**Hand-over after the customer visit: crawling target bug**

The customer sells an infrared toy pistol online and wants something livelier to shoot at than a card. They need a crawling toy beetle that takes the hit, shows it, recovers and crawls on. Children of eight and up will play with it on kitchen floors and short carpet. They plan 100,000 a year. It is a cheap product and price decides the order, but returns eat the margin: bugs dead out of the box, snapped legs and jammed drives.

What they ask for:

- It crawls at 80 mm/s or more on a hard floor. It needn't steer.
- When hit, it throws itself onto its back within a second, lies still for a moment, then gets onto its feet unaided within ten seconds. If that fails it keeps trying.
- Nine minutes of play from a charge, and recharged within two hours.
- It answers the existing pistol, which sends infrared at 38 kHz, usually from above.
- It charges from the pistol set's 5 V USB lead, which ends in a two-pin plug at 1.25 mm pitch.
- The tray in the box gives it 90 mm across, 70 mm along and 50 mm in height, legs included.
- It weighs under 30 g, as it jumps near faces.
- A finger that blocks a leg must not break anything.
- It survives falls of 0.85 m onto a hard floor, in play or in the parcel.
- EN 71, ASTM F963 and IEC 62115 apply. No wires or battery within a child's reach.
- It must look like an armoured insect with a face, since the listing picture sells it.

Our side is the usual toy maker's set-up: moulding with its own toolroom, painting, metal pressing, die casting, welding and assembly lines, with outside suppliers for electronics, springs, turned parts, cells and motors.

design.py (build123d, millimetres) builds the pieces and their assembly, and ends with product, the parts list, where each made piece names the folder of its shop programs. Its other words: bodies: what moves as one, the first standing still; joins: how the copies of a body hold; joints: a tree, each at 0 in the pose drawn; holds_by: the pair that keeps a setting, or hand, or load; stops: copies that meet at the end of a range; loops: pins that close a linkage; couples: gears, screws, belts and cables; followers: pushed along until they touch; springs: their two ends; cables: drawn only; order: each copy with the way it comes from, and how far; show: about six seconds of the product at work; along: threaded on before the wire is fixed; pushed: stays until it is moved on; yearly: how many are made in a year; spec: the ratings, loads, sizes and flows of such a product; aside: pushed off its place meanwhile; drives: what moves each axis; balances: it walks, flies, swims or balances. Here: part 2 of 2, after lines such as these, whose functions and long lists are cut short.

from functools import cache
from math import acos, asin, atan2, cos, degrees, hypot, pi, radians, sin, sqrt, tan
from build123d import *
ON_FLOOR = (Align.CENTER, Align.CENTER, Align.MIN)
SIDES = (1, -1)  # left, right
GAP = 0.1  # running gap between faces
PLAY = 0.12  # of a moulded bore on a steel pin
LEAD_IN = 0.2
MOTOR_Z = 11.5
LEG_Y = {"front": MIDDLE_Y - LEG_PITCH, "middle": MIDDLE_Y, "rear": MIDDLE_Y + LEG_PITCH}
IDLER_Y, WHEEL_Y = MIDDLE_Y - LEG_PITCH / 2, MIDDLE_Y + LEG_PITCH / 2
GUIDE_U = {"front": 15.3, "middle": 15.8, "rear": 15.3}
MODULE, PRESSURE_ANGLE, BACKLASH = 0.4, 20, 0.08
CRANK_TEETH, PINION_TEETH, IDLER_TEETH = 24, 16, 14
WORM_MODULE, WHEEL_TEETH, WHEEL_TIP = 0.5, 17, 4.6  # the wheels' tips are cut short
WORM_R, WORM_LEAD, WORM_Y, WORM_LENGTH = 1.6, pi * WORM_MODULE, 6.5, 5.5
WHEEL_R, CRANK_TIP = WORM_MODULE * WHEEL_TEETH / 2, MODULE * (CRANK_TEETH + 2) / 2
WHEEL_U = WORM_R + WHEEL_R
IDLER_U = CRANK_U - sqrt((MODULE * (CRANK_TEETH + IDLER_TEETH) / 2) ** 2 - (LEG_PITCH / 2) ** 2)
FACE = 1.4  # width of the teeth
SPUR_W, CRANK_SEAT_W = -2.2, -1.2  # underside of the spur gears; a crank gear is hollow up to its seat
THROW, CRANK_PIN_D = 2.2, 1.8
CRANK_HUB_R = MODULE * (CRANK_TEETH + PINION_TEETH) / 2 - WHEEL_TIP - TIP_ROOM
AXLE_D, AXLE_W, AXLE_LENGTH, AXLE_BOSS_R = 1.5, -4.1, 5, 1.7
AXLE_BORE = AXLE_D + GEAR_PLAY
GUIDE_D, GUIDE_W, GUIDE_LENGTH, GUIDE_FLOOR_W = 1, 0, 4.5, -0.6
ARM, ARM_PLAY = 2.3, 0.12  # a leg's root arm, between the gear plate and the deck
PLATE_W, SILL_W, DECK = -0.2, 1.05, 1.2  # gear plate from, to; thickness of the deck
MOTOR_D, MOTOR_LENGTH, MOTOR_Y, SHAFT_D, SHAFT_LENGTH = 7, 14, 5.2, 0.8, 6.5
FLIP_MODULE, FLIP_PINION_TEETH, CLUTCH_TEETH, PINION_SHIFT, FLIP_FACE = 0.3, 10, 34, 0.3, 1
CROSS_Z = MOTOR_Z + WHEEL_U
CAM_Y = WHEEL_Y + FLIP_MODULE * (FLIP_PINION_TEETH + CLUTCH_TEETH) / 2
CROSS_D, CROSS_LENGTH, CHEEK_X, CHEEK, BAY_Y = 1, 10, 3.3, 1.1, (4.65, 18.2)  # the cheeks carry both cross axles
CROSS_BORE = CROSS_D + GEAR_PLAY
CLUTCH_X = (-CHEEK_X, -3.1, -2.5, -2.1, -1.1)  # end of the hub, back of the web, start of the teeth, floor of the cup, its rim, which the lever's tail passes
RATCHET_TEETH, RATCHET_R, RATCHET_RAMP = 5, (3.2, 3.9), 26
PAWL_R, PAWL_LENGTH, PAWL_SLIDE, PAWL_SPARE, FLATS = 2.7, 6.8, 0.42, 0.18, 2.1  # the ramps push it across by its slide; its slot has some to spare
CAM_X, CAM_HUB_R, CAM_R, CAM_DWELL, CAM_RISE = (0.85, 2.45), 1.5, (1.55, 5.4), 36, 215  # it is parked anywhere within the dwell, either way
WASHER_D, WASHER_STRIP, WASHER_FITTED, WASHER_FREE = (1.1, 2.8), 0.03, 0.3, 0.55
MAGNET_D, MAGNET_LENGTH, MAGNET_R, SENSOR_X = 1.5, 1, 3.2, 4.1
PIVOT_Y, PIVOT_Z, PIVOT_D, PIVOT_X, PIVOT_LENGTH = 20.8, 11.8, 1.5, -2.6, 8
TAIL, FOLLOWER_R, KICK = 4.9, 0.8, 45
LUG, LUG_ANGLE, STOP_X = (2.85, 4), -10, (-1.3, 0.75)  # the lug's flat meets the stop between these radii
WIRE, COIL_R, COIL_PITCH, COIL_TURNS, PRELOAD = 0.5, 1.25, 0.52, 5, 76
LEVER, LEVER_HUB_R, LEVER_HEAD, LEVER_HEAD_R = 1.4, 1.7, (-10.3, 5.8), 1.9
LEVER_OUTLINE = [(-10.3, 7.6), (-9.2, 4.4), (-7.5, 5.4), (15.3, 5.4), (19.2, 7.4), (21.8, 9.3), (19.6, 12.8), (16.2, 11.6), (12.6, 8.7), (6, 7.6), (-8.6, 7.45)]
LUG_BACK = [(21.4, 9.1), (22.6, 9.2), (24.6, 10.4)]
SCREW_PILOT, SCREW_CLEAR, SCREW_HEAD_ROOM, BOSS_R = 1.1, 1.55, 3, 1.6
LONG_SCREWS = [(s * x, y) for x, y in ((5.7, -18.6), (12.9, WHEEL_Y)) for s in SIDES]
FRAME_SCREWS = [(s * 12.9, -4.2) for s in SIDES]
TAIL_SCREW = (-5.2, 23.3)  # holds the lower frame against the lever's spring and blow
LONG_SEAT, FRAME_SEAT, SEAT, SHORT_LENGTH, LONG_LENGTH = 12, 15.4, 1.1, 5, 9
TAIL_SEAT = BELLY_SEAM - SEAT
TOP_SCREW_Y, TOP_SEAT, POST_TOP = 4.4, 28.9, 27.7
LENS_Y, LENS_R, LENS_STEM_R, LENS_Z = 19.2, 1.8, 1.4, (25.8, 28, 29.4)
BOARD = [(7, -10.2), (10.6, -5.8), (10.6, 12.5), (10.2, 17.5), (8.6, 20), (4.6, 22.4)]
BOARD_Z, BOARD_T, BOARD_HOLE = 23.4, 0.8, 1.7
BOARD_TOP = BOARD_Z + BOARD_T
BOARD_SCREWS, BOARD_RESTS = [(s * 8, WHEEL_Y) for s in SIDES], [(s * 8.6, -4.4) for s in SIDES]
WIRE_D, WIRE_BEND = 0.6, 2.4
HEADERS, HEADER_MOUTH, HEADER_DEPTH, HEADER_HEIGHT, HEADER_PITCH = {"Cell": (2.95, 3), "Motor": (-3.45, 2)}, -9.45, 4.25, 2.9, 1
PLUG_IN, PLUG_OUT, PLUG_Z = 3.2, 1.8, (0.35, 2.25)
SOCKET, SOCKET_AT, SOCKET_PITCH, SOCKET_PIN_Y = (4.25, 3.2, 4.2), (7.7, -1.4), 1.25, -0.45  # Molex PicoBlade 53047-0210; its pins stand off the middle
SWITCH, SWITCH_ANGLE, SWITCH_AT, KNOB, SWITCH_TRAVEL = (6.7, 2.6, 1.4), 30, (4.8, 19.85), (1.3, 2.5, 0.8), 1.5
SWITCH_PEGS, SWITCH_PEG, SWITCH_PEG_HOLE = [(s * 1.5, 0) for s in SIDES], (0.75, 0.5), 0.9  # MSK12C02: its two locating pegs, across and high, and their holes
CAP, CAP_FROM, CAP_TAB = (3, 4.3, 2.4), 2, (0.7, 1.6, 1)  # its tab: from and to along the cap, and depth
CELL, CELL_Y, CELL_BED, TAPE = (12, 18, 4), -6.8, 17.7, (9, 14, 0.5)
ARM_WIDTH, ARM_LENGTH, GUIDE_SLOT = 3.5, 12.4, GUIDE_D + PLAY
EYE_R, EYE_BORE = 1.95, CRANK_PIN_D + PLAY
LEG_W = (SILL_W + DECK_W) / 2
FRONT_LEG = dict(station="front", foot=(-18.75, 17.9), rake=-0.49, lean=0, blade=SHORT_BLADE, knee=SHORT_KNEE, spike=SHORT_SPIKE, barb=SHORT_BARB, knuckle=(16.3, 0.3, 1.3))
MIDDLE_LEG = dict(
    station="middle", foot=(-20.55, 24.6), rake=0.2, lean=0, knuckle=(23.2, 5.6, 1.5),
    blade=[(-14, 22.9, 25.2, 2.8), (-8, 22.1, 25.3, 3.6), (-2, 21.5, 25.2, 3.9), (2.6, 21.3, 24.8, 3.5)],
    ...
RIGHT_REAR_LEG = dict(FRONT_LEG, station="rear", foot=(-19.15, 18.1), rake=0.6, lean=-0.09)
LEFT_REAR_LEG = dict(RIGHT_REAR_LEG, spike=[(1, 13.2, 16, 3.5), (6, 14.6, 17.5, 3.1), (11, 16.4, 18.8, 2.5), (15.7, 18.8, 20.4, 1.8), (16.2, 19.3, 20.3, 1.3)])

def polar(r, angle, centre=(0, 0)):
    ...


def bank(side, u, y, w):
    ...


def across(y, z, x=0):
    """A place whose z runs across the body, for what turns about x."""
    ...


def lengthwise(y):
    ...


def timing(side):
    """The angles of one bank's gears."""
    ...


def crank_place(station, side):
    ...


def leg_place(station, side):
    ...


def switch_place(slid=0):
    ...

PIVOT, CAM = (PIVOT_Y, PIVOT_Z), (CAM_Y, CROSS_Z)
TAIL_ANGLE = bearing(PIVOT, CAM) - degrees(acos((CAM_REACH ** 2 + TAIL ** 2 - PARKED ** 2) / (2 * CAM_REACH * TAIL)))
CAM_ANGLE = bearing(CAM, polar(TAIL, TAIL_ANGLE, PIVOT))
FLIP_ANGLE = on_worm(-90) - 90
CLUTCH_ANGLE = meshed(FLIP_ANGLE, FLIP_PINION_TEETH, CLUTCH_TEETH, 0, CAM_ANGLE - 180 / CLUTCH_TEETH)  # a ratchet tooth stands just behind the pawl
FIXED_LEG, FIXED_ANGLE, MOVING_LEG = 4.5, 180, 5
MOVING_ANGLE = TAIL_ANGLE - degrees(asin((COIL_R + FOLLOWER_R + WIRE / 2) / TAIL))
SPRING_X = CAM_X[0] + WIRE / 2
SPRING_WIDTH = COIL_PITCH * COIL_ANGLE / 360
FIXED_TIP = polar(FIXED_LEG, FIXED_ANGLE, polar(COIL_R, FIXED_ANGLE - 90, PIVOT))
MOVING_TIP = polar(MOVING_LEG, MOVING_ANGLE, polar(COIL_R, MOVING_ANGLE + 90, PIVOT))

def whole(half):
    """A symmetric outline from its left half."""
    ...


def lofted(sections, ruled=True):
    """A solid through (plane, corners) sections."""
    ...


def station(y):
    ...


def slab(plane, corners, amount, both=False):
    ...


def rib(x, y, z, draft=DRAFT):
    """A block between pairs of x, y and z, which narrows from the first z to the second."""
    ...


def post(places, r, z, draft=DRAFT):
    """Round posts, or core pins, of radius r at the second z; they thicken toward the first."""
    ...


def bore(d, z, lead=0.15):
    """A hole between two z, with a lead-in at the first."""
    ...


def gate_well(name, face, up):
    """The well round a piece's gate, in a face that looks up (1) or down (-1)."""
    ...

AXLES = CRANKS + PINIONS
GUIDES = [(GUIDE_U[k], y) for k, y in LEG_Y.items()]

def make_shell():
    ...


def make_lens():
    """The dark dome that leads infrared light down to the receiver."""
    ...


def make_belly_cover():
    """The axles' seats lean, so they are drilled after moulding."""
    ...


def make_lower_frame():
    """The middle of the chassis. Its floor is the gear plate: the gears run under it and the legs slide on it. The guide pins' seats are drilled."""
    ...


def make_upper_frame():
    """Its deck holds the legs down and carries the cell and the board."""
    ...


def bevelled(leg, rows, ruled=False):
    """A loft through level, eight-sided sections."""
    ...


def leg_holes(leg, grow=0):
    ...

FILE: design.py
def build_leg(leg, side):
    w, u = leg["foot"]
    (low, inner, outer, width), (high, _, _, thick) = leg["blade"][0], leg["knee"][0]
    flute = [(low + 1, (inner + outer) / 2 - 0.2, (inner + outer) / 2 + 0.2, width), (high + 0.5, sum(leg["knee"][0][1:3]) / 2 - 0.6, sum(leg["knee"][0][1:3]) / 2 + 0.6, thick + 0.5)]
    with BuildPart() as part:
        with BuildSketch():
            Circle(EYE_R)
            with Locations((ARM_LENGTH / 2 - ARM_WIDTH / 4, 0)):
                SlotOverall(ARM_LENGTH + ARM_WIDTH / 2, ARM_WIDTH)
        extrude(amount=ARM / 2, both=True)
        extrude(leg_holes(leg), amount=ARM, both=True, mode=Mode.SUBTRACT)
        chamfer([e for hole in part.faces().sort_by(Axis.Z)[0].inner_wires() for e in hole.edges()], 0.2)
        if "strut" in leg:
            add(slab(Plane.XZ, leg["strut"], ARM_WIDTH / 2 - 0.1, both=True))
        add(bevelled(leg, leg["knee"], ruled=True))
        add(bevelled(leg, [(w, u - 0.5, u + 0.5, 1.4), (w + 0.6, u - 0.85, u + 0.8, 2), *leg["blade"]], ruled=True))
        add(bevelled(leg, leg["spike"][:-1]))
        add(bevelled(leg, leg["spike"][-2:], ruled=True))
        add(bevelled(leg, leg["barb"], ruled=True))
        add(bevelled(leg, flute, ruled=True))
        with Locations((leg["knuckle"][0], 0, leg["knuckle"][1])):
            Sphere(leg["knuckle"][2], rotation=(90, 0, 0))
        if side < 0:
            mirror(about=Plane.YZ, mode=Mode.REPLACE)
    return part.part


def make_left_front_leg():
    return build_leg(FRONT_LEG, 1)


def make_right_front_leg():
    return build_leg(FRONT_LEG, -1)


def make_left_middle_leg():
    return build_leg(MIDDLE_LEG, 1)


def make_right_middle_leg():
    return build_leg(MIDDLE_LEG, -1)


def make_left_rear_leg():
    return build_leg(LEFT_REAR_LEG, 1)


def make_right_rear_leg():
    return build_leg(RIGHT_REAR_LEG, -1)


# ---- Gears

def toothed(module, teeth, z, shift=0, tip=None, twist=0):
    """An involute gear between two z, with a tooth on +x halfway between them. twist: degrees for each mm of a right-handed helix."""
    pitch, pressure = module * teeth / 2, radians(PRESSURE_ANGLE)
    base, root, tip = pitch * cos(pressure), pitch - module * (1.25 - shift), tip or pitch + module * (1 + shift - 0.1 * (shift > 0))
    thickness = module * (pi / 2 + 2 * shift * tan(pressure)) - BACKLASH / 2

    def half(r):
        roll = acos(min(1, base / r))
        return degrees(thickness / (2 * pitch) + tan(pressure) - pressure - tan(roll) + roll)

    start = base if base > root + 0.05 else root
    rising, falling = ([polar(r, s * half(r)) for r in (root, start, (start + tip) / 2, tip)] for s in (-1, 1))
    with BuildLine() as tooth:
        for points in (rising, falling):
            ThreePointArc(*points[1:])
            if start > root:
                Line(*points[:2])
        Line(rising[-1], falling[-1])
        Line(falling[0], polar(root, 360 / teeth - half(root)))
    width = z[1] - z[0]
    outline = Wire([edge.rotate(Axis.Z, 360 * k / teeth - twist * width / 2) for k in range(teeth) for edge in tooth.edges()])
    section = Pos(0, 0, z[0]) * Face(outline)
    with BuildPart() as gear:
        if twist:
            add(Solid.extrude_linear_with_rotation(section, (0, 0, z[0]), (0, 0, width), twist * width), clean=False)
        else:
            extrude(section, amount=width, dir=(0, 0, 1), clean=False)
    return gear.part


def helical_wheel(face):
    """Teeth for the worm, set to its lead angle."""
    return toothed(WORM_MODULE, WHEEL_TEETH, (-face / 2, face / 2), tip=WHEEL_TIP, twist=degrees(WORM_LEAD / (2 * pi * WORM_R) / WHEEL_R))


def make_crank_gear():
    """Hollow underneath, so that the belly's boss holds the axle close under the load."""
    hollow = CRANK_SEAT_W - SPUR_W
    with BuildPart() as crank_pin:
        with BuildSketch(Plane.XZ):
            r, top = CRANK_PIN_D / 2, ARM - 0.05
            Polygon((0, 0), (r + 0.15, 0), (r, 0.2), (r, top - LEAD_IN), (r - LEAD_IN, top), (0, top), align=None)
        revolve(axis=Axis.Z)
        add(post([(-THROW, 0)], CRANK_HUB_R, (0, ARM), 0), mode=Mode.INTERSECT)
    with BuildPart() as gear:
        add(toothed(MODULE, CRANK_TEETH, (SPUR_W, SPUR_W + FACE)))
        with Locations((0, 0, SPUR_W + FACE)):
            Cylinder(CRANK_HUB_R, SILL_W - SPUR_W - FACE, align=ON_FLOOR)
        with Locations((THROW, 0, SILL_W)):
            add(crank_pin.part)
        with Locations((0, 0, SPUR_W)):
            Cone(AXLE_BOSS_R + 0.2 + hollow / 4, AXLE_BOSS_R + 0.2, hollow, align=ON_FLOOR, mode=Mode.SUBTRACT)
        add(bore(AXLE_BORE, (CRANK_SEAT_W, SILL_W)), mode=Mode.SUBTRACT)
        add(gate_well("Crank gear", SPUR_W, -1), mode=Mode.SUBTRACT)
    return gear.part


def make_idler():
    with BuildPart() as gear:
        add(toothed(MODULE, IDLER_TEETH, (SPUR_W, SPUR_W + FACE)))
        with Locations((0, 0, SPUR_W + FACE)):
            Cylinder(1.9, PLATE_W - GAP - SPUR_W - FACE, align=ON_FLOOR)
        add(bore(AXLE_BORE, (SPUR_W, PLATE_W)), mode=Mode.SUBTRACT)
    return gear.part


def make_worm_wheel():
    with BuildPart() as gear:
        add(helical_wheel(FACE), clean=False)
        add(toothed(MODULE, PINION_TEETH, (SPUR_W, -FACE / 2)), clean=False)
        add(bore(AXLE_BORE, (SPUR_W, FACE)), mode=Mode.SUBTRACT, clean=False)
        add(gate_well("Worm wheel", FACE / 2, 1), mode=Mode.SUBTRACT, clean=False)
    return gear.part


def make_worm():
    """One start, right-handed; pressed on the knurled end of the motor's shaft."""
    root, tip = WHEEL_U - WHEEL_TIP - 0.25 * WORM_MODULE, WORM_R + WORM_MODULE
    over = tip + 0.05
    half = {r: WORM_LEAD / 4 + BACKLASH / 4 + (r - WORM_R) * tan(radians(PRESSURE_ANGLE)) for r in (root, over)}
    with BuildPart() as groove:
        with BuildLine():
            Helix(WORM_LEAD, WORM_LEAD, WORM_R)
        with BuildSketch(Plane.XZ):
            Polygon((root, -half[root]), (over, -half[over]), (over, half[over]), (root, half[root]), align=None)
        sweep(is_frenet=True)
    with BuildPart() as worm:
        Cylinder(tip, WORM_LENGTH, align=ON_FLOOR, rotation=(0, 0, 90))
        for turn in range(-1, int(WORM_LENGTH / WORM_LEAD) + 2):
            add(groove.part.moved(Pos(0, 0, turn * WORM_LEAD)), mode=Mode.SUBTRACT, clean=False)
        add(bore(SHAFT_D - 0.02, (0, WORM_LENGTH)), mode=Mode.SUBTRACT, clean=False)
    return worm.part


def make_flip_wheel():
    """Pressed on its axle, and narrow enough to pass between the cam and the clutch."""
    end = GAP - CHEEK_X
    with BuildPart() as gear:
        add(helical_wheel(FLIP_FACE), clean=False)
        add(toothed(FLIP_MODULE, FLIP_PINION_TEETH, (end, -FLIP_FACE / 2), PINION_SHIFT), clean=False)
        add(bore(CROSS_D, (FLIP_FACE / 2, end)), mode=Mode.SUBTRACT, clean=False)
        add(gate_well("Flip wheel", FLIP_FACE / 2, 1), mode=Mode.SUBTRACT, clean=False)
    return gear.part


def make_clutch_gear():
    """A cup with ratchet teeth inside. It is pressed on the cam's axle, and so runs in both cheeks."""
    hub, web, teeth, floor, rim = CLUTCH_X
    (tip, root), step = RATCHET_R, 360 / RATCHET_TEETH
    with BuildPart() as gear:
        add(toothed(FLIP_MODULE, CLUTCH_TEETH, (teeth, rim), -PINION_SHIFT))
        with Locations((0, 0, web)):
            Cylinder(4.5, teeth - web, align=ON_FLOOR)
        with Locations((0, 0, hub)):
            Cylinder(CAM_HUB_R, web - hub, align=ON_FLOOR)
        with BuildSketch(Plane.XY.offset(floor)):
            with BuildLine():
                for a in (k * step for k in range(RATCHET_TEETH)):
                    ramp = a + step - RATCHET_RAMP
                    RadiusArc(polar(root, ramp), polar(root, a), root)
                    Polyline(polar(root, ramp), polar(tip, a + step - 2), polar(tip, a + step), polar(root, a + step))
            make_face()
        extrude(amount=rim - floor, mode=Mode.SUBTRACT)
        add(bore(CROSS_D, (floor, hub)), mode=Mode.SUBTRACT)
        add(gate_well("Clutch gear", web, -1), mode=Mode.SUBTRACT)
    return gear.part


def make_pawl():
    """A solid shuttle on the cam's flats, with no spring. While the bug walks, each ramp of the ratchet pushes it across and out of the way;
    in reverse one end or the other always stands before a tooth."""
    floor, rim = CLUTCH_X[3:]
    end = PAWL_LENGTH / 2
    with BuildSketch() as slot:
        SlotCenterToCenter(PAWL_SLIDE + 2 * PAWL_SPARE, 2 * CAM_HUB_R)
        Rectangle(PAWL_LENGTH, FLATS + PLAY, mode=Mode.INTERSECT)
    with BuildPart() as pawl:
        with BuildSketch(Plane.XY.offset(floor + GAP)):
            Circle(PAWL_R)
            for s in SIDES:
                Polygon((s * 2, 0), (s * end, 0), (s * (end - 0.02), s * 0.3), (s * 1.9, s * 1.8), align=None)
            add(slot.sketch, mode=Mode.SUBTRACT)
        extrude(amount=rim - floor - 2 * GAP)
    return pawl.part


def make_cam():
    """The snail. It parks with the follower on its round dwell, at +x, where friction keeps it; the step follows, and a long low side."""
    low, high = CAM_R
    floor, rim = CLUTCH_X[3:]
    rise = [polar(low + (high - low) * t * (1.4 - 0.4 * t), CAM_DWELL + CAM_RISE * (1 - t)) for t in (k / 12 for k in range(13))]
    with BuildPart() as cam:
        with BuildSketch(Plane.XY.offset(CAM_X[0])):
            with BuildLine():
                Spline(*rise)
                ThreePointArc(rise[-1], (high, 0), polar(high, -CAM_DWELL))
                Line(polar(high, -CAM_DWELL), polar(low, 5 - CAM_DWELL))
                RadiusArc(polar(low, 5 - CAM_DWELL), rise[0], low)
            make_face()
        extrude(amount=CAM_X[1] - CAM_X[0])
        for x in ((floor, CAM_X[0]), (CAM_X[1], CHEEK_X - WASHER_FITTED)):
            with Locations((0, 0, x[0])):
                Cylinder(CAM_HUB_R, x[1] - x[0], align=ON_FLOOR)
        add([rib((-2, 2), (s * FLATS / 2, s * 2), (floor, rim), 0) for s in SIDES], mode=Mode.SUBTRACT)
        add(bore(CROSS_BORE, (floor, CHEEK_X)), mode=Mode.SUBTRACT)
        # The magnet's pocket, uppermost when the cam is parked
        with Locations(polar(MAGNET_R, 90 - CAM_ANGLE)):
            add(bore(MAGNET_D - 0.04, (CAM_X[1], CAM_X[1] - MAGNET_LENGTH), 0.1), mode=Mode.SUBTRACT)
    return cam.part


def make_lever():
    """Blade, tail with the cam's follower, and the lug whose flat meets the stop; pressed on its pivot.
    The tail is so short that the follower can't strike the cam's low side."""
    end = polar(TAIL, TAIL_ANGLE)
    with BuildPart() as lever:
        with BuildSketch():
            with Locations((-PIVOT_Y, -PIVOT_Z)):
                Polygon(*LEVER_OUTLINE, align=None)
                Polygon(PIVOT, *LUG_BACK, polar(LUG[1], LUG_ANGLE, PIVOT), align=None)
                with Locations(LEVER_HEAD):
                    Circle(LEVER_HEAD_R)
            Circle(LEVER_HUB_R)
            Polygon(polar(1.2, TAIL_ANGLE - 90), polar(FOLLOWER_R - 0.05, TAIL_ANGLE - 90, end), polar(FOLLOWER_R - 0.05, TAIL_ANGLE + 90, end), polar(1.2, TAIL_ANGLE + 90), align=None)
            with Locations(end):
                Circle(FOLLOWER_R)
            Circle(PIVOT_D / 2, mode=Mode.SUBTRACT)
        extrude(amount=LEVER / 2, both=True)
        with Locations(end):
            Cylinder(FOLLOWER_R, CAM_X[1], align=ON_FLOOR)
        add(gate_well("Belly lever", -LEVER / 2, -1), mode=Mode.SUBTRACT)
    return lever.part


def make_lever_spring():
    """Torsion spring, carried by the pivot."""
    # Its coils are drawn as a plain ring
    with BuildPart() as spring:
        with BuildSketch(Plane.XY.offset(-WIRE / 2)):
            Circle(COIL_R + WIRE / 2 + 0.01)
            Circle(COIL_R - WIRE / 2 - 0.01, mode=Mode.SUBTRACT)
        extrude(amount=SPRING_WIDTH + WIRE + 0.02)
        for z, angle, side, length in ((0.01, MOVING_ANGLE, 90, MOVING_LEG), (SPRING_WIDTH, FIXED_ANGLE, -90, FIXED_LEG)):
            with BuildSketch(Plane(origin=(*polar(COIL_R, angle + side), z), z_dir=(*polar(1, angle), 0))):
                Circle(WIRE / 2)
            extrude(amount=length)
    return spring.part


# ---- Board and bought parts

def make_board():
    with BuildPart() as board:
        with BuildSketch():
            Polygon(*whole(BOARD), align=None)
            with Locations(*BOARD_SCREWS):
                Circle(BOARD_HOLE / 2, mode=Mode.SUBTRACT)
            with Locations((0, TOP_SCREW_Y)):
                Circle(BOSS_R + 0.25, mode=Mode.SUBTRACT)
            with Locations(Rot(0, 0, SWITCH_ANGLE) * Pos(*SWITCH_AT)), Locations(*SWITCH_PEGS):
                Circle(SWITCH_PEG_HOLE / 2, mode=Mode.SUBTRACT)
        extrude(amount=BOARD_T)
    return board.part


def make_motor():
    with BuildPart() as motor:
        with Locations((0, 0, -MOTOR_LENGTH)):
            Cylinder(MOTOR_D / 2, MOTOR_LENGTH, align=ON_FLOOR)
        chamfer(motor.edges().filter_by(GeomType.CIRCLE), 0.1)
        with Locations((0, 0, 1 - MOTOR_LENGTH)):
            Cylinder(SHAFT_D / 2 + 0.02, MOTOR_LENGTH, align=ON_FLOOR, mode=Mode.SUBTRACT)
        with Locations((0, 0, 3 - MOTOR_LENGTH)):
            Cylinder(MOTOR_D / 2 - 0.4, MOTOR_LENGTH - 4.5, align=ON_FLOOR, mode=Mode.SUBTRACT)
    return motor.part


def make_rotor():
    with BuildPart() as rotor:
        with Locations((0, 0, 1.05 - MOTOR_LENGTH)):
            Cylinder(SHAFT_D / 2, MOTOR_LENGTH + SHAFT_LENGTH - 1.05, align=ON_FLOOR)
        with Locations((0, 0, 3.05 - MOTOR_LENGTH)):
            Cylinder(MOTOR_D / 2 - 0.55, MOTOR_LENGTH - 4.6, align=ON_FLOOR)
    return rotor.part


def make_cell():
    with BuildPart() as cell:
        Box(*CELL, align=ON_FLOOR)
        fillet(cell.edges().filter_by(Axis.Y), 1)
    return cell.part


def make_tape():
    with BuildPart() as tape:
        Box(*TAPE, align=ON_FLOOR)
    return tape.part


def make_socket():
    with BuildPart() as socket:
        Box(*SOCKET, align=ON_FLOOR)
        with Locations((0, 0, 1.2)):
            Box(SOCKET[0] - 0.9, SOCKET[1] - 1, SOCKET[2], align=ON_FLOOR, mode=Mode.SUBTRACT)
            with Locations((0, SOCKET_PIN_Y)), GridLocations(SOCKET_PITCH, 0, 2, 1):
                Box(0.32, 0.32, 2.2, align=ON_FLOOR)
    return socket.part


def plug_nose(pins, length, grow=0):
    """What goes into a JST SH header, from its mouth inward. It lies off the middle, so it enters one way up only."""
    half = (pins * HEADER_PITCH + 1 + grow) / 2
    return rib((-half, half), (0, length), (PLUG_Z[0] - grow / 2, PLUG_Z[1] + grow / 2), 0)


def header(pins):
    half = (pins * HEADER_PITCH + 2) / 2
    with BuildPart() as part:
        add(rib((-half, half), (0, HEADER_DEPTH), (0, HEADER_HEIGHT), 0))
        add(plug_nose(pins, PLUG_IN), mode=Mode.SUBTRACT)
    return part.part


def plug(pins):
    half = (pins * HEADER_PITCH + 2) / 2
    with BuildPart() as part:
        add(rib((-half, half), (-PLUG_OUT, 0), (0.1, HEADER_HEIGHT), 0))
        add(plug_nose(pins, PLUG_IN - 0.05, 0.02))
    return part.part


def make_switch():
    with BuildPart() as switch:
        Box(*SWITCH)
        Box(4.2 + SWITCH_TRAVEL, 1.6, KNOB[2] + GAP, mode=Mode.SUBTRACT)
        with Locations((0, SWITCH[1] / 2, 0)):
            Box(KNOB[0] + SWITCH_TRAVEL + GAP, 2, KNOB[2] + GAP, mode=Mode.SUBTRACT)
        add(post(SWITCH_PEGS, SWITCH_PEG[0] / 2, (SWITCH[2] / 2, SWITCH[2] / 2 + SWITCH_PEG[1]), 0))
    return switch.part


def make_switch_knob():
    with BuildPart() as knob:
        Box(4.2, 1.5, KNOB[2])
        with Locations((0, (SWITCH[1] / 2 + KNOB[1]) / 2, 0)):
            Box(KNOB[0], SWITCH[1] / 2 + KNOB[1], KNOB[2])
    return knob.part


def make_switch_cap():
    """Pressed on the switch's knob. It stands over 1 mm proud of the shell, and its tab hangs behind the frame's wall."""
    width, length, tall = CAP
    socket = SWITCH[1] / 2 + KNOB[1] - CAP_FROM
    with BuildPart() as cap:
        with Locations((0, length / 2, 0)):
            Box(*CAP)
        fillet(cap.edges().filter_by(Axis.Z).group_by(Axis.Y)[-1], 0.3)
        add(rib((-width / 2, width / 2), CAP_TAB[:2], (0, -tall / 2 - CAP_TAB[2]), 0))
        with Locations(*((x, length, 0) for x in (-0.55, 0.55))):
            Cylinder(0.25, tall, mode=Mode.SUBTRACT)  # grip
        add(lofted([(station(y), whole([(KNOB[0] / 2 + k, -KNOB[2] / 2 - k), (KNOB[0] / 2 + k, KNOB[2] / 2 + k)])) for y, k in ((0, 0.1), (0.15, -0.02), (socket, -0.02))]), mode=Mode.SUBTRACT)
    return cap.part


def make_wave_washer():
    # It is drawn flat, at its fitted height
    with BuildPart() as washer:
        Cylinder(WASHER_D[1] / 2, WASHER_FITTED, align=ON_FLOOR)
        Cylinder(WASHER_D[0] / 2, WASHER_FITTED, align=ON_FLOOR, mode=Mode.SUBTRACT)
    return washer.part


def pin(d, length):
    # A knurl, which stands 0.05 proud and cuts into a seat of the pin's own size, is not drawn
    with BuildPart() as part:
        Cylinder(d / 2, length, align=ON_FLOOR)
        chamfer(part.edges().filter_by(GeomType.CIRCLE), d / 10)
    return part.part


def screw(length):
    """Pan head screw for plastics, 1.4, with a cross recess."""
    with BuildPart() as part:
        with BuildSketch(Plane.XZ):
            Polygon((0, -length), (0.15, -length), (0.7, 1.1 - length), (0.7, 0), (1.35, 0), (1.35, 0.65), (0.95, 1.15), (0, 1.15), align=None)
        revolve(axis=Axis.Z)
        for plane in (Plane.XZ, Plane.YZ):
            add(slab(plane, whole([(0.2, 0.3), (0.85, 1.2)]), 0.17, both=True), mode=Mode.SUBTRACT)
    return part.part


if __name__ == "__main__":
    crank, idler, wheel = make_crank_gear(), make_idler(), make_worm_wheel()
    axle, guide, cross = pin(AXLE_D, AXLE_LENGTH), pin(GUIDE_D, GUIDE_LENGTH), pin(CROSS_D, CROSS_LENGTH)
    short_screw, long_screw = screw(SHORT_LENGTH), screw(LONG_LENGTH)
    mouth = {name: Pos(x, HEADER_MOUTH, BOARD_TOP) for name, (x, _) in HEADERS.items()}
    assembly = Compound(children=[
        make_belly_cover(),  # Belly cover-1
        make_lower_frame(),  # Lower frame-1
        make_upper_frame(),  # Upper frame-1
        make_shell(),  # Shell-1
        Pos(0, LENS_Y, LENS_Z[1]) * make_lens(),  # Receiver lens-1
        leg_place("front", 1) * make_left_front_leg(),  # Left front leg-1
        leg_place("middle", 1) * make_left_middle_leg(),  # Left middle leg-1
        leg_place("rear", 1) * make_left_rear_leg(),  # Left rear leg-1
        leg_place("front", -1) * make_right_front_leg(),  # Right front leg-1
        leg_place("middle", -1) * make_right_middle_leg(),  # Right middle leg-1
        leg_place("rear", -1) * make_right_rear_leg(),  # Right rear leg-1
        *[crank_place(k, s) * crank for s in SIDES for k in LEG_Y],  # Crank gear
        *[bank(s, IDLER_U, IDLER_Y, 0) * Rot(0, 0, timing(s)["idler"]) * idler for s in SIDES],  # Idler
        *[bank(s, WHEEL_U, WHEEL_Y, 0) * Rot(0, 0, timing(s)["wheel"]) * wheel for s in SIDES],  # Worm wheel
        *[bank(s, u, y, AXLE_W) * axle for s in SIDES for u, y in AXLES],  # Axle
        *[bank(s, u, y, GUIDE_W) * guide for s in SIDES for u, y in GUIDES],  # Guide pin
        lengthwise(MOTOR_Y) * make_motor(),  # Motor-1
        lengthwise(MOTOR_Y) * make_rotor(),  # Motor rotor-1
        lengthwise(WORM_Y) * make_worm(),  # Worm-1

        across(WHEEL_Y, CROSS_Z) * Rot(0, 0, FLIP_ANGLE) * make_flip_wheel(),  # Flip wheel-1
        across(*CAM) * Rot(0, 0, CLUTCH_ANGLE) * make_clutch_gear(),  # Clutch gear-1
        across(*CAM) * Rot(0, 0, CAM_ANGLE) * Pos(PAWL_SLIDE / 2, 0, 0) * make_pawl(),  # Pawl-1
        across(*CAM) * Rot(0, 0, CAM_ANGLE) * make_cam(),  # Snail cam-1
        across(CAM_Y, CROSS_Z + MAGNET_R, CAM_X[1] - MAGNET_LENGTH) * pin(MAGNET_D, MAGNET_LENGTH),  # Magnet-1
        across(*CAM, CHEEK_X - WASHER_FITTED) * make_wave_washer(),  # Wave washer-1
        across(WHEEL_Y, CROSS_Z, -CROSS_LENGTH / 2) * cross,  # Wheel axle-1
        across(*CAM, -CROSS_LENGTH / 2) * cross,  # Cam axle-1
        across(*PIVOT) * make_lever(),  # Belly lever-1
        across(*PIVOT, PIVOT_X) * pin(PIVOT_D, PIVOT_LENGTH),  # Lever pivot-1
        across(*PIVOT, SPRING_X) * make_lever_spring(),  # Lever spring-1
        Pos(0, CELL_Y, CELL_BED) * make_tape(),  # Foam tape-1
        Pos(0, CELL_Y, CELL_BED + TAPE[2]) * make_cell(),  # Cell-1
        Pos(0, 0, BOARD_Z) * make_board(),  # Board-1
        Pos(*SOCKET_AT, BOARD_TOP) * make_socket(),  # Charging socket-1
        mouth["Cell"] * header(HEADERS["Cell"][1]),  # Cell header-1
        mouth["Cell"] * plug(HEADERS["Cell"][1]),  # Cell plug-1
        mouth["Motor"] * header(HEADERS["Motor"][1]),  # Motor header-1
        mouth["Motor"] * plug(HEADERS["Motor"][1]),  # Motor plug-1
        switch_place() * make_switch(),  # Power switch-1
        switch_place(-SWITCH_TRAVEL / 2) * make_switch_knob(),  # Switch knob-1
        switch_place(-SWITCH_TRAVEL / 2) * Pos(0, CAP_FROM, 0) * make_switch_cap(),  # Switch cap-1
        *[Pos(x, y, LONG_SEAT) * Rot(180, 0, 0) * long_screw for x, y in LONG_SCREWS],  # Long screw
        *[Pos(x, y, FRAME_SEAT) * Rot(180, 0, 0) * short_screw for x, y in FRAME_SCREWS],  # Screw
        *[Pos(x, y, BOARD_TOP) * short_screw for x, y in BOARD_SCREWS],  # Screw
        Pos(0, TOP_SCREW_Y, TOP_SEAT) * short_screw,  # Screw-5
        Pos(*TAIL_SCREW, TAIL_SEAT) * Rot(180, 0, 0) * short_screw,  # Screw-6
    ])


def spot(place, x=0, y=0, z=0):
    return [round(v, 4) for v in (place * Pos(x, y, z)).position]


def heading(place, x=0, y=0, z=1):
    return [round(v, 6) for v in (place * Pos(x, y, z)).position - place.position]


def moulded(folder, material, finish, **more):
    return {"folder": folder, "material": material, "finish": finish, **more}


def knurled(d, length, where):
    return {"bought": f"knurled pin {d} x {length}, straight knurl {where}", "material": "steel", "finish": "nickel", "grams": round(0.0062 * d * d * length, 2)}


def hinge(name, at, axis, on="chassis", **more):
    return {"name": name, "type": "hinge", "on": on, "moves": name, "at": at, "axis": axis, **more}


def couple(follows, drive, ratio, *between):
    return {"follows": follows, "drive": drive, "ratio": ratio, "between": list(between)}


def put(*copies, way=(0, 0, 1), travel=20):
    return {"put": list(copies), "from": list(way), "travel": travel}


def numbered(name, first, last):
    return [f"{name}-{k}" for k in range(first, last + 1)]


def wire(colour, name, pin_number, *start):
    """A lead that rises in front of the cell, bends over it and enters its plug."""
    (middle, pins), top, front = HEADERS[name], BOARD_TOP + sum(PLUG_Z) / 2, CELL_Y - CELL[1] / 2
    x = middle + (pin_number - (pins + 1) / 2) * HEADER_PITCH
    start = start or [((x, front, CELL_BED + 2), (0, -1, 0))]
    way = [*start, ((x, front - WIRE_BEND, CELL_BED + 2 + WIRE_BEND), (0, 0, 1)), ((x, front + 1, top), (0, 1, 0)), ((x, HEADER_MOUTH - PLUG_OUT, top), (0, 1, 0))]
    return {"d": WIRE_D, "finish": f"{colour} plastic", "through": [["chassis", list(at), list(to)] for at, to in way]}


HAND = {1: "left", -1: "right"}
NUMBER = {1: 1, -1: 2}
UP = {s: heading(bank(s, 0, 0, 0)) for s in SIDES}
CRANK = {(k, s): f"{HAND[s]} {k} crank" for s in SIDES for k in LEG_Y}
CRANK_COPY = {key: f"Crank gear-{n}" for n, key in enumerate(CRANK, 1)}
LEG = {(k, s): f"{HAND[s]} {k} leg" for k, s in CRANK}
LEG_COPY = {key: f"{name.capitalize()}-1" for key, name in LEG.items()}
STEP_RATIO, IDLER_RATIO = CRANK_TEETH / PINION_TEETH, CRANK_TEETH / IDLER_TEETH
WALK = CRANK["middle", 1]  # one turn of it is one step forward
FLIP = -360 * CLUTCH_TEETH / FLIP_PINION_TEETH / STEP_RATIO  # how far it runs back for one turn of the cam
STROLL = -FLIP * 7 / RATCHET_TEETH
PAWL_RANGE = [-PAWL_SLIDE - PAWL_SPARE, PAWL_SPARE]
SLIDE = {"pawl": heading(across(*CAM) * Rot(0, 0, CAM_ANGLE), 1, 0, 0), "switch": heading(switch_place(), 1, 0, 0)}
ORANGE, LEG_ORANGE, SMOKE, IVORY = "#ee4a20 plastic", "#ff7d14 plastic", "#362c29 plastic", "#efebe0 plastic"
MOTOR = "coreless DC motor 7 x 14, 3.7 V, 48000 rpm free, 0.25 mN m and 0.4 A at 35000 rpm, 0.9 mN m at stall, 0.8 mm shaft with knurled end, two leads"
POWER_SWITCH = "slide switch MSK12C02, SPDT, 12 V 50 mA, 2.5 mm side knob"

product = {
    "name": "Crawling target beetle",
    "yearly": 100000,
    "pieces": {
        "Shell": moulded("shell", "ABS", ORANGE),
        "Receiver lens": moulded("receiver_lens", "PC", "#241c1e plastic"),
        "Belly cover": moulded("belly_cover", "PC", SMOKE),
        "Lower frame": moulded("lower_frame", "PC", SMOKE),
        "Upper frame": moulded("upper_frame", "PC", SMOKE),
        **{name.capitalize(): moulded(name.replace(" ", "_"), "PC", LEG_ORANGE) for name in LEG.values()},
        "Crank gear": moulded("crank_gear", "acetal (POM)", IVORY),
        "Idler": moulded("idler", "PA6", IVORY),
        "Worm wheel": moulded("worm_wheel", "PA6", IVORY),
        "Worm": moulded("worm", "acetal (POM)", IVORY),
        "Flip wheel": moulded("flip_wheel", "PA6", IVORY),
        "Clutch gear": moulded("clutch_gear", "acetal (POM)", IVORY),
        "Pawl": moulded("pawl", "PA6", IVORY),
        "Snail cam": moulded("snail_cam", "PA6", IVORY),
        "Belly lever": moulded("belly_lever", "acetal (POM)", "black plastic"),
        "Switch cap": moulded("switch_cap", "acetal (POM)", "black plastic"),
        "Lever spring": {"folder": "lever_spring", "material": "spring steel", "finish": "steel"},
        "Board": {"folder": "board", "material": "FR4", "finish": "green plastic"},
        "Motor": {"bought": MOTOR, "material": "steel", "finish": "nickel", "grams": 1.75},
        "Motor rotor": {"bought": MOTOR, "material": "steel", "finish": "steel", "grams": 0.55},
        "Cell": {"bought": "lithium polymer cell 4 x 12 x 18, 3.7 V 45 mAh 25C, with protection circuit, thermistor and three leads", "material": "lithium pouch", "finish": "aluminium", "grams": 1.6},
        "Foam tape": {"bought": "double-sided foam tape 9 x 14 x 0.5", "material": "foam", "finish": "white plastic", "grams": 0.02},
        "Charging socket": {"bought": "Molex PicoBlade 53047-0210 keyed header, 2 pins, 1.25 mm, 1 A", "material": "PA6", "finish": IVORY, "grams": 0.07},
        **{f"{name} header": {"bought": f"JST SM0{pins}B-SRSS-TB keyed header, {pins} pins, 1 mm, 1 A", "material": "PA6", "finish": IVORY, "grams": 0.03 * pins}
           for name, (_, pins) in HEADERS.items()},
        **{f"{name} plug": {"bought": f"JST SHR-0{pins}V-S-B keyed plug, crimped on the {name.lower()}'s leads, 1 A", "material": "PA6", "finish": "white plastic", "grams": 0.02 * pins}
           for name, (_, pins) in HEADERS.items()},
        "Power switch": {"bought": POWER_SWITCH, "material": "steel", "finish": "nickel", "grams": 0.1},
        "Switch knob": {"bought": POWER_SWITCH, "material": "PA6", "finish": "black plastic", "grams": 0.02},
        "Axle": knurled(AXLE_D, AXLE_LENGTH, "at one end"),
        "Guide pin": knurled(GUIDE_D, GUIDE_LENGTH, "at one end"),
        "Wheel axle": knurled(CROSS_D, CROSS_LENGTH, "in the middle"),
        "Cam axle": knurled(CROSS_D, CROSS_LENGTH, "near one end"),
        "Magnet": {"bought": f"MAGNET {MAGNET_D}x{MAGNET_LENGTH}"},
        # Its drag keeps the cam from flying on when the follower flicks off the step.
        "Wave washer": {"bought": f"wave washer {WASHER_D[0]} x {WASHER_D[1]} x {WASHER_STRIP}, one wave, {WASHER_FREE} high when free, 0.4 N at {WASHER_FITTED}",
                        "material": "stainless spring steel 301", "finish": "steel", "grams": 0.002},
        "Lever pivot": knurled(PIVOT_D, PIVOT_LENGTH, "near one end"),
        "Screw": {"bought": f"TAPPING 1.4x{SHORT_LENGTH}"},
        "Long screw": {"bought": f"TAPPING 1.4x{LONG_LENGTH}"},
    },
    "bodies": {
        "chassis": ["Belly cover-1"],
        **{CRANK[key]: [CRANK_COPY[key]] for key in CRANK},
        **{LEG[key]: [LEG_COPY[key]] for key in LEG},
        **{f"{HAND[s]} idler": [f"Idler-{NUMBER[s]}"] for s in SIDES},
        **{f"{HAND[s]} worm wheel": [f"Worm wheel-{NUMBER[s]}"] for s in SIDES},
        "motor": ["Motor rotor-1", "Worm-1"],
        "flip wheel": ["Flip wheel-1", "Wheel axle-1"],
        "clutch gear": ["Clutch gear-1", "Cam axle-1"],
        "flip cam": ["Snail cam-1", "Magnet-1", "Wave washer-1"],
        "pawl": ["Pawl-1"],
        "belly lever": ["Belly lever-1", "Lever pivot-1"],
        "switch": ["Switch knob-1", "Switch cap-1"],
    },
    "joins": [
        *([copy, "Belly cover-1", "press"] for copy in numbered("Axle", 1, 10)),
        *([copy, "Lower frame-1", "press"] for copy in numbered("Guide pin", 1, 6)),
        ["Worm-1", "Motor rotor-1", "press"],
        ["Wheel axle-1", "Flip wheel-1", "press"],
        ["Cam axle-1", "Clutch gear-1", "press"],
        ["Magnet-1", "Snail cam-1", "press"],
        ["Lever pivot-1", "Belly lever-1", "press"],
        ["Switch cap-1", "Switch knob-1", "press"],
        ["Motor-1", "Belly cover-1", "glue"],
        ["Receiver lens-1", "Shell-1", "glue"],
        ["Foam tape-1", "Upper frame-1", "glue"],
        ["Cell-1", "Foam tape-1", "glue"],
        ["Charging socket-1", "Board-1", "solder"],
        ["Power switch-1", "Board-1", "solder"],
        *([f"{name} header-1", "Board-1", "solder"] for name in HEADERS),
        *([f"{name} plug-1", f"{name} header-1", "press"] for name in HEADERS),
    ],
    "joints": [
        *(hinge(CRANK[k, s], spot(crank_place(k, s)), UP[s]) for k, s in CRANK),
        *(hinge(LEG[k, s], spot(leg_place(k, s)), UP[s], CRANK[k, s]) for k, s in LEG),
        *(hinge(f"{HAND[s]} idler", spot(bank(s, IDLER_U, IDLER_Y, SPUR_W / 2)), UP[s]) for s in SIDES),
        *(hinge(f"{HAND[s]} worm wheel", spot(bank(s, WHEEL_U, WHEEL_Y, 0)), UP[s]) for s in SIDES),
        hinge("motor", [0, MOTOR_Y, MOTOR_Z], [0, 1, 0]),
        hinge("flip wheel", [0, WHEEL_Y, CROSS_Z], [1, 0, 0]),
        hinge("clutch gear", [CLUTCH_X[1], *CAM], [1, 0, 0]),
        hinge("flip cam", [0, *CAM], [1, 0, 0], holds_by=["Snail cam-1", "Belly lever-1"]),
        {"name": "pawl", "type": "slide", "on": "flip cam", "moves": "pawl", "at": [sum(CLUTCH_X[3:]) / 2, *CAM], "axis": SLIDE["pawl"], "range": PAWL_RANGE},
        hinge("belly lever", [0, *PIVOT], [1, 0, 0], range=[0, KICK], lifted=True),
        {"name": "switch", "type": "slide", "on": "chassis", "moves": "switch", "at": spot(switch_place()), "axis": SLIDE["switch"],
         "range": [0, SWITCH_TRAVEL], "holds_by": ["Power switch-1", "Switch knob-1"]},
    ],
    "stops": [
        {"joint": "belly lever", "at": KICK, "between": ["Belly lever-1", "Lower frame-1"]},
        *({"joint": "pawl", "at": end, "between": ["Pawl-1", "Snail cam-1"]} for end in PAWL_RANGE),
        *({"joint": "switch", "at": end, "between": ["Switch knob-1", "Power switch-1"]} for end in (0, SWITCH_TRAVEL)),
    ],
    "loops": [{"type": "slot", "between": [LEG[k, s], "chassis"], "at": spot(bank(s, GUIDE_U[k], LEG_Y[k], LEG_W)), "axis": UP[s],
               "along": heading(leg_place(k, s), 1, 0, 0)} for k, s in LEG],
    "couples": [
        couple("left worm wheel", WALK, -STEP_RATIO, "Worm wheel-1", CRANK_COPY["middle", 1]),
        couple("motor", "left worm wheel", WHEEL_TEETH, "Worm-1", "Worm wheel-1"),
        couple("right worm wheel", "motor", -1 / WHEEL_TEETH, "Worm wheel-2", "Worm-1"),
        *(couple(CRANK[k, s], f"{HAND[s]} worm wheel", -1 / STEP_RATIO, CRANK_COPY[k, s], f"Worm wheel-{NUMBER[s]}") for k, s in (("middle", -1), ("rear", 1), ("rear", -1))),
        *(couple(f"{HAND[s]} idler", CRANK["middle", s], -IDLER_RATIO, f"Idler-{NUMBER[s]}", CRANK_COPY["middle", s]) for s in SIDES),
        *(couple(CRANK["front", s], f"{HAND[s]} idler", -1 / IDLER_RATIO, CRANK_COPY["front", s], f"Idler-{NUMBER[s]}") for s in SIDES),
        couple("flip wheel", "motor", -1 / WHEEL_TEETH, "Flip wheel-1", "Worm-1"),
        couple("clutch gear", "flip wheel", -FLIP_PINION_TEETH / CLUTCH_TEETH, "Clutch gear-1", "Flip wheel-1"),
    ],
    "followers": [
        {"joint": "belly lever", "between": ["Belly lever-1", "Snail cam-1"], "toward": 1},
        {"joint": "pawl", "between": ["Pawl-1", "Clutch gear-1"], "pushed": True},
    ],
    # The spring is cocked at 0, where it is wound up by 76 degrees, 17 N mm. It unwinds as the lever kicks, and still presses it on its stop with 7.
    "springs": [{"copy": "Lever spring-1", "from": ["belly lever", [SPRING_X, *MOVING_TIP]], "to": ["chassis", [SPRING_X + SPRING_WIDTH, *FIXED_TIP]]}],
    # The motor gives 0.25 N mm running, and 0.68 at stall on the cell; the greased worm and spur stage pass 58% of it.
    "drives": [{"joint": WALK, "by": ["Motor-1", "Motor rotor-1"], "rated": 0.0037, "peak": 0.01, "speed": 8200}],
    "balances": True,
    # One rail: the cell's 3.7 V, 0.4 A at full speed and 1 A at stall, on 30 AWG leads and a keyed plug. The slide switch, the only stop, cuts it through a 4 A MOSFET.
    # Motor: bridge of four 4 A MOSFETs, two 30 AWG leads and a keyed plug. The ATtiny202 pulses it for walking, and cuts a stall, which it reads at a shunt.
    # Park sensor: a Hall switch under the board sees the cam's magnet over the whole dwell. On a hit the motor runs back until the lever has gone, waits for the kick,
    # and winds on to the sensor, as it does at switch-on. After a pause it runs forward at full speed for ten seconds, and sprints again now and then,
    # so it needs no tilt sensor: on its feet the bug stays upright at that speed.
    # Infrared receiver: on the board under the lens.
    # Charging: 5 V from the USB lead, through the socket in the back, to a BQ21040 set to 45 mA, which reads the cell's thermistor on a third lead.
    # There are no brakes, encoders or fans.
    "cables": [
        *(wire(colour, "Motor", number, ((s, MOTOR_Y - MOTOR_LENGTH, MOTOR_Z + 1), (0, -1, 0)), ((0.6 * s - 0.2, -14.8, MOTOR_Z + 1.2), (0, -1, 0.1)), ((0.55 * s - 1.8, -18.3, 16.8), (-0.3, 0, 1)))
          for colour, number, s in (("red", 1, -1), ("blue", 2, 1))),
        *(wire(colour, "Cell", number) for number, colour in enumerate(("red", "black", "white"), 1)),
    ],
    "order": [
        put("Belly cover-1"),
        *(put(*numbered("Axle", 5 * NUMBER[s] - 4, 5 * NUMBER[s]), way=UP[s]) for s in SIDES),
        *(put(*(CRANK_COPY[k, s] for k in LEG_Y), way=UP[s]) for s in SIDES),
        *(put(f"Idler-{NUMBER[s]}", way=UP[s]) for s in SIDES),
        # The lever hangs down and its spring is slack until the lower frame presses the fixed leg down; the tail screw then holds both.
        {"group": "lever", "steps": [put("Belly lever-1"), put("Lever pivot-1", way=(1, 0, 0)), put("Lever spring-1", way=(1, 0, 0))]},
        put("@lever", travel=25),
        {"group": "motor", "steps": [put("Motor-1", "Motor rotor-1"), put("Worm-1", way=(0, 1, 0))]},
        put("@motor"),
        *(put(f"Worm wheel-{NUMBER[s]}", way=UP[s]) for s in SIDES),
        # The gears are greased here.
        {"group": "gear plate", "steps": [put("Lower frame-1"), *(put(*numbered("Guide pin", 3 * NUMBER[s] - 2, 3 * NUMBER[s]), way=UP[s]) for s in SIDES)]},
        put("@gear plate"),
        put("Screw-6", way=(0, 0, -1), travel=12),
        *(put(LEG_COPY[k, s], way=UP[s], travel=12) for k, s in LEG),
        # The cam goes in with its low side to the follower, while the lever rests on its stop. The motor cocks it at the first switch-on.
        {"group": "clutch", "steps": [put("Clutch gear-1"), put("Cam axle-1", way=(1, 0, 0)), put("Pawl-1", way=(1, 0, 0)), put("Snail cam-1", way=(1, 0, 0)),
                                      put("Magnet-1", way=(1, 0, 0)), put("Wave washer-1", way=(1, 0, 0))]},
        {"group": "flip wheel", "steps": [put("Flip wheel-1"), put("Wheel axle-1", way=(1, 0, 0))]},
        put("@flip wheel"),
        # One arm holds the flip wheel over its notches meanwhile, and then rolls it into mesh.
        {**put("@clutch"), "aside": {copy: [0, -0.7, 4.5] for copy in ("Flip wheel-1", "Wheel axle-1")}},
        put("Upper frame-1", travel=35),
        put(*numbered("Screw", 1, 2), way=(0, 0, -1), travel=12),
        put(*numbered("Long screw", 1, 4), way=(0, 0, -1), travel=14),
        put("Foam tape-1"),
        put("Cell-1"),
        {"group": "board", "steps": [put("Board-1"), put("Charging socket-1", "Cell header-1", "Motor header-1"), put("Power switch-1", "Switch knob-1", way=(0, 0, -1)),
                                     put("Switch cap-1", way=heading(switch_place(), 0, 1, 0))]},
        put("@board"),
        put(*numbered("Screw", 3, 4)),
        put("Cell plug-1", "Motor plug-1", way=(0, -1, 0), travel=6),
        {"group": "shell", "steps": [put("Shell-1"), put("Receiver lens-1")]},
        put("@shell", travel=35),
        put("Screw-5"),
    ],
    "show": [
        {"move": {WALK: STROLL}, "seconds": 2.5, "steady": True},
        {"move": {WALK: STROLL + FLIP, "flip cam": 360}, "seconds": 2, "steady": True},
        {"move": {WALK: STROLL}, "seconds": 1.5, "steady": True},
    ],
    "spec": {"grams": 25, "volts": 3.7, "watts": 0.9, "run_hours": 0.15, "size": [None, None, 45]},
}
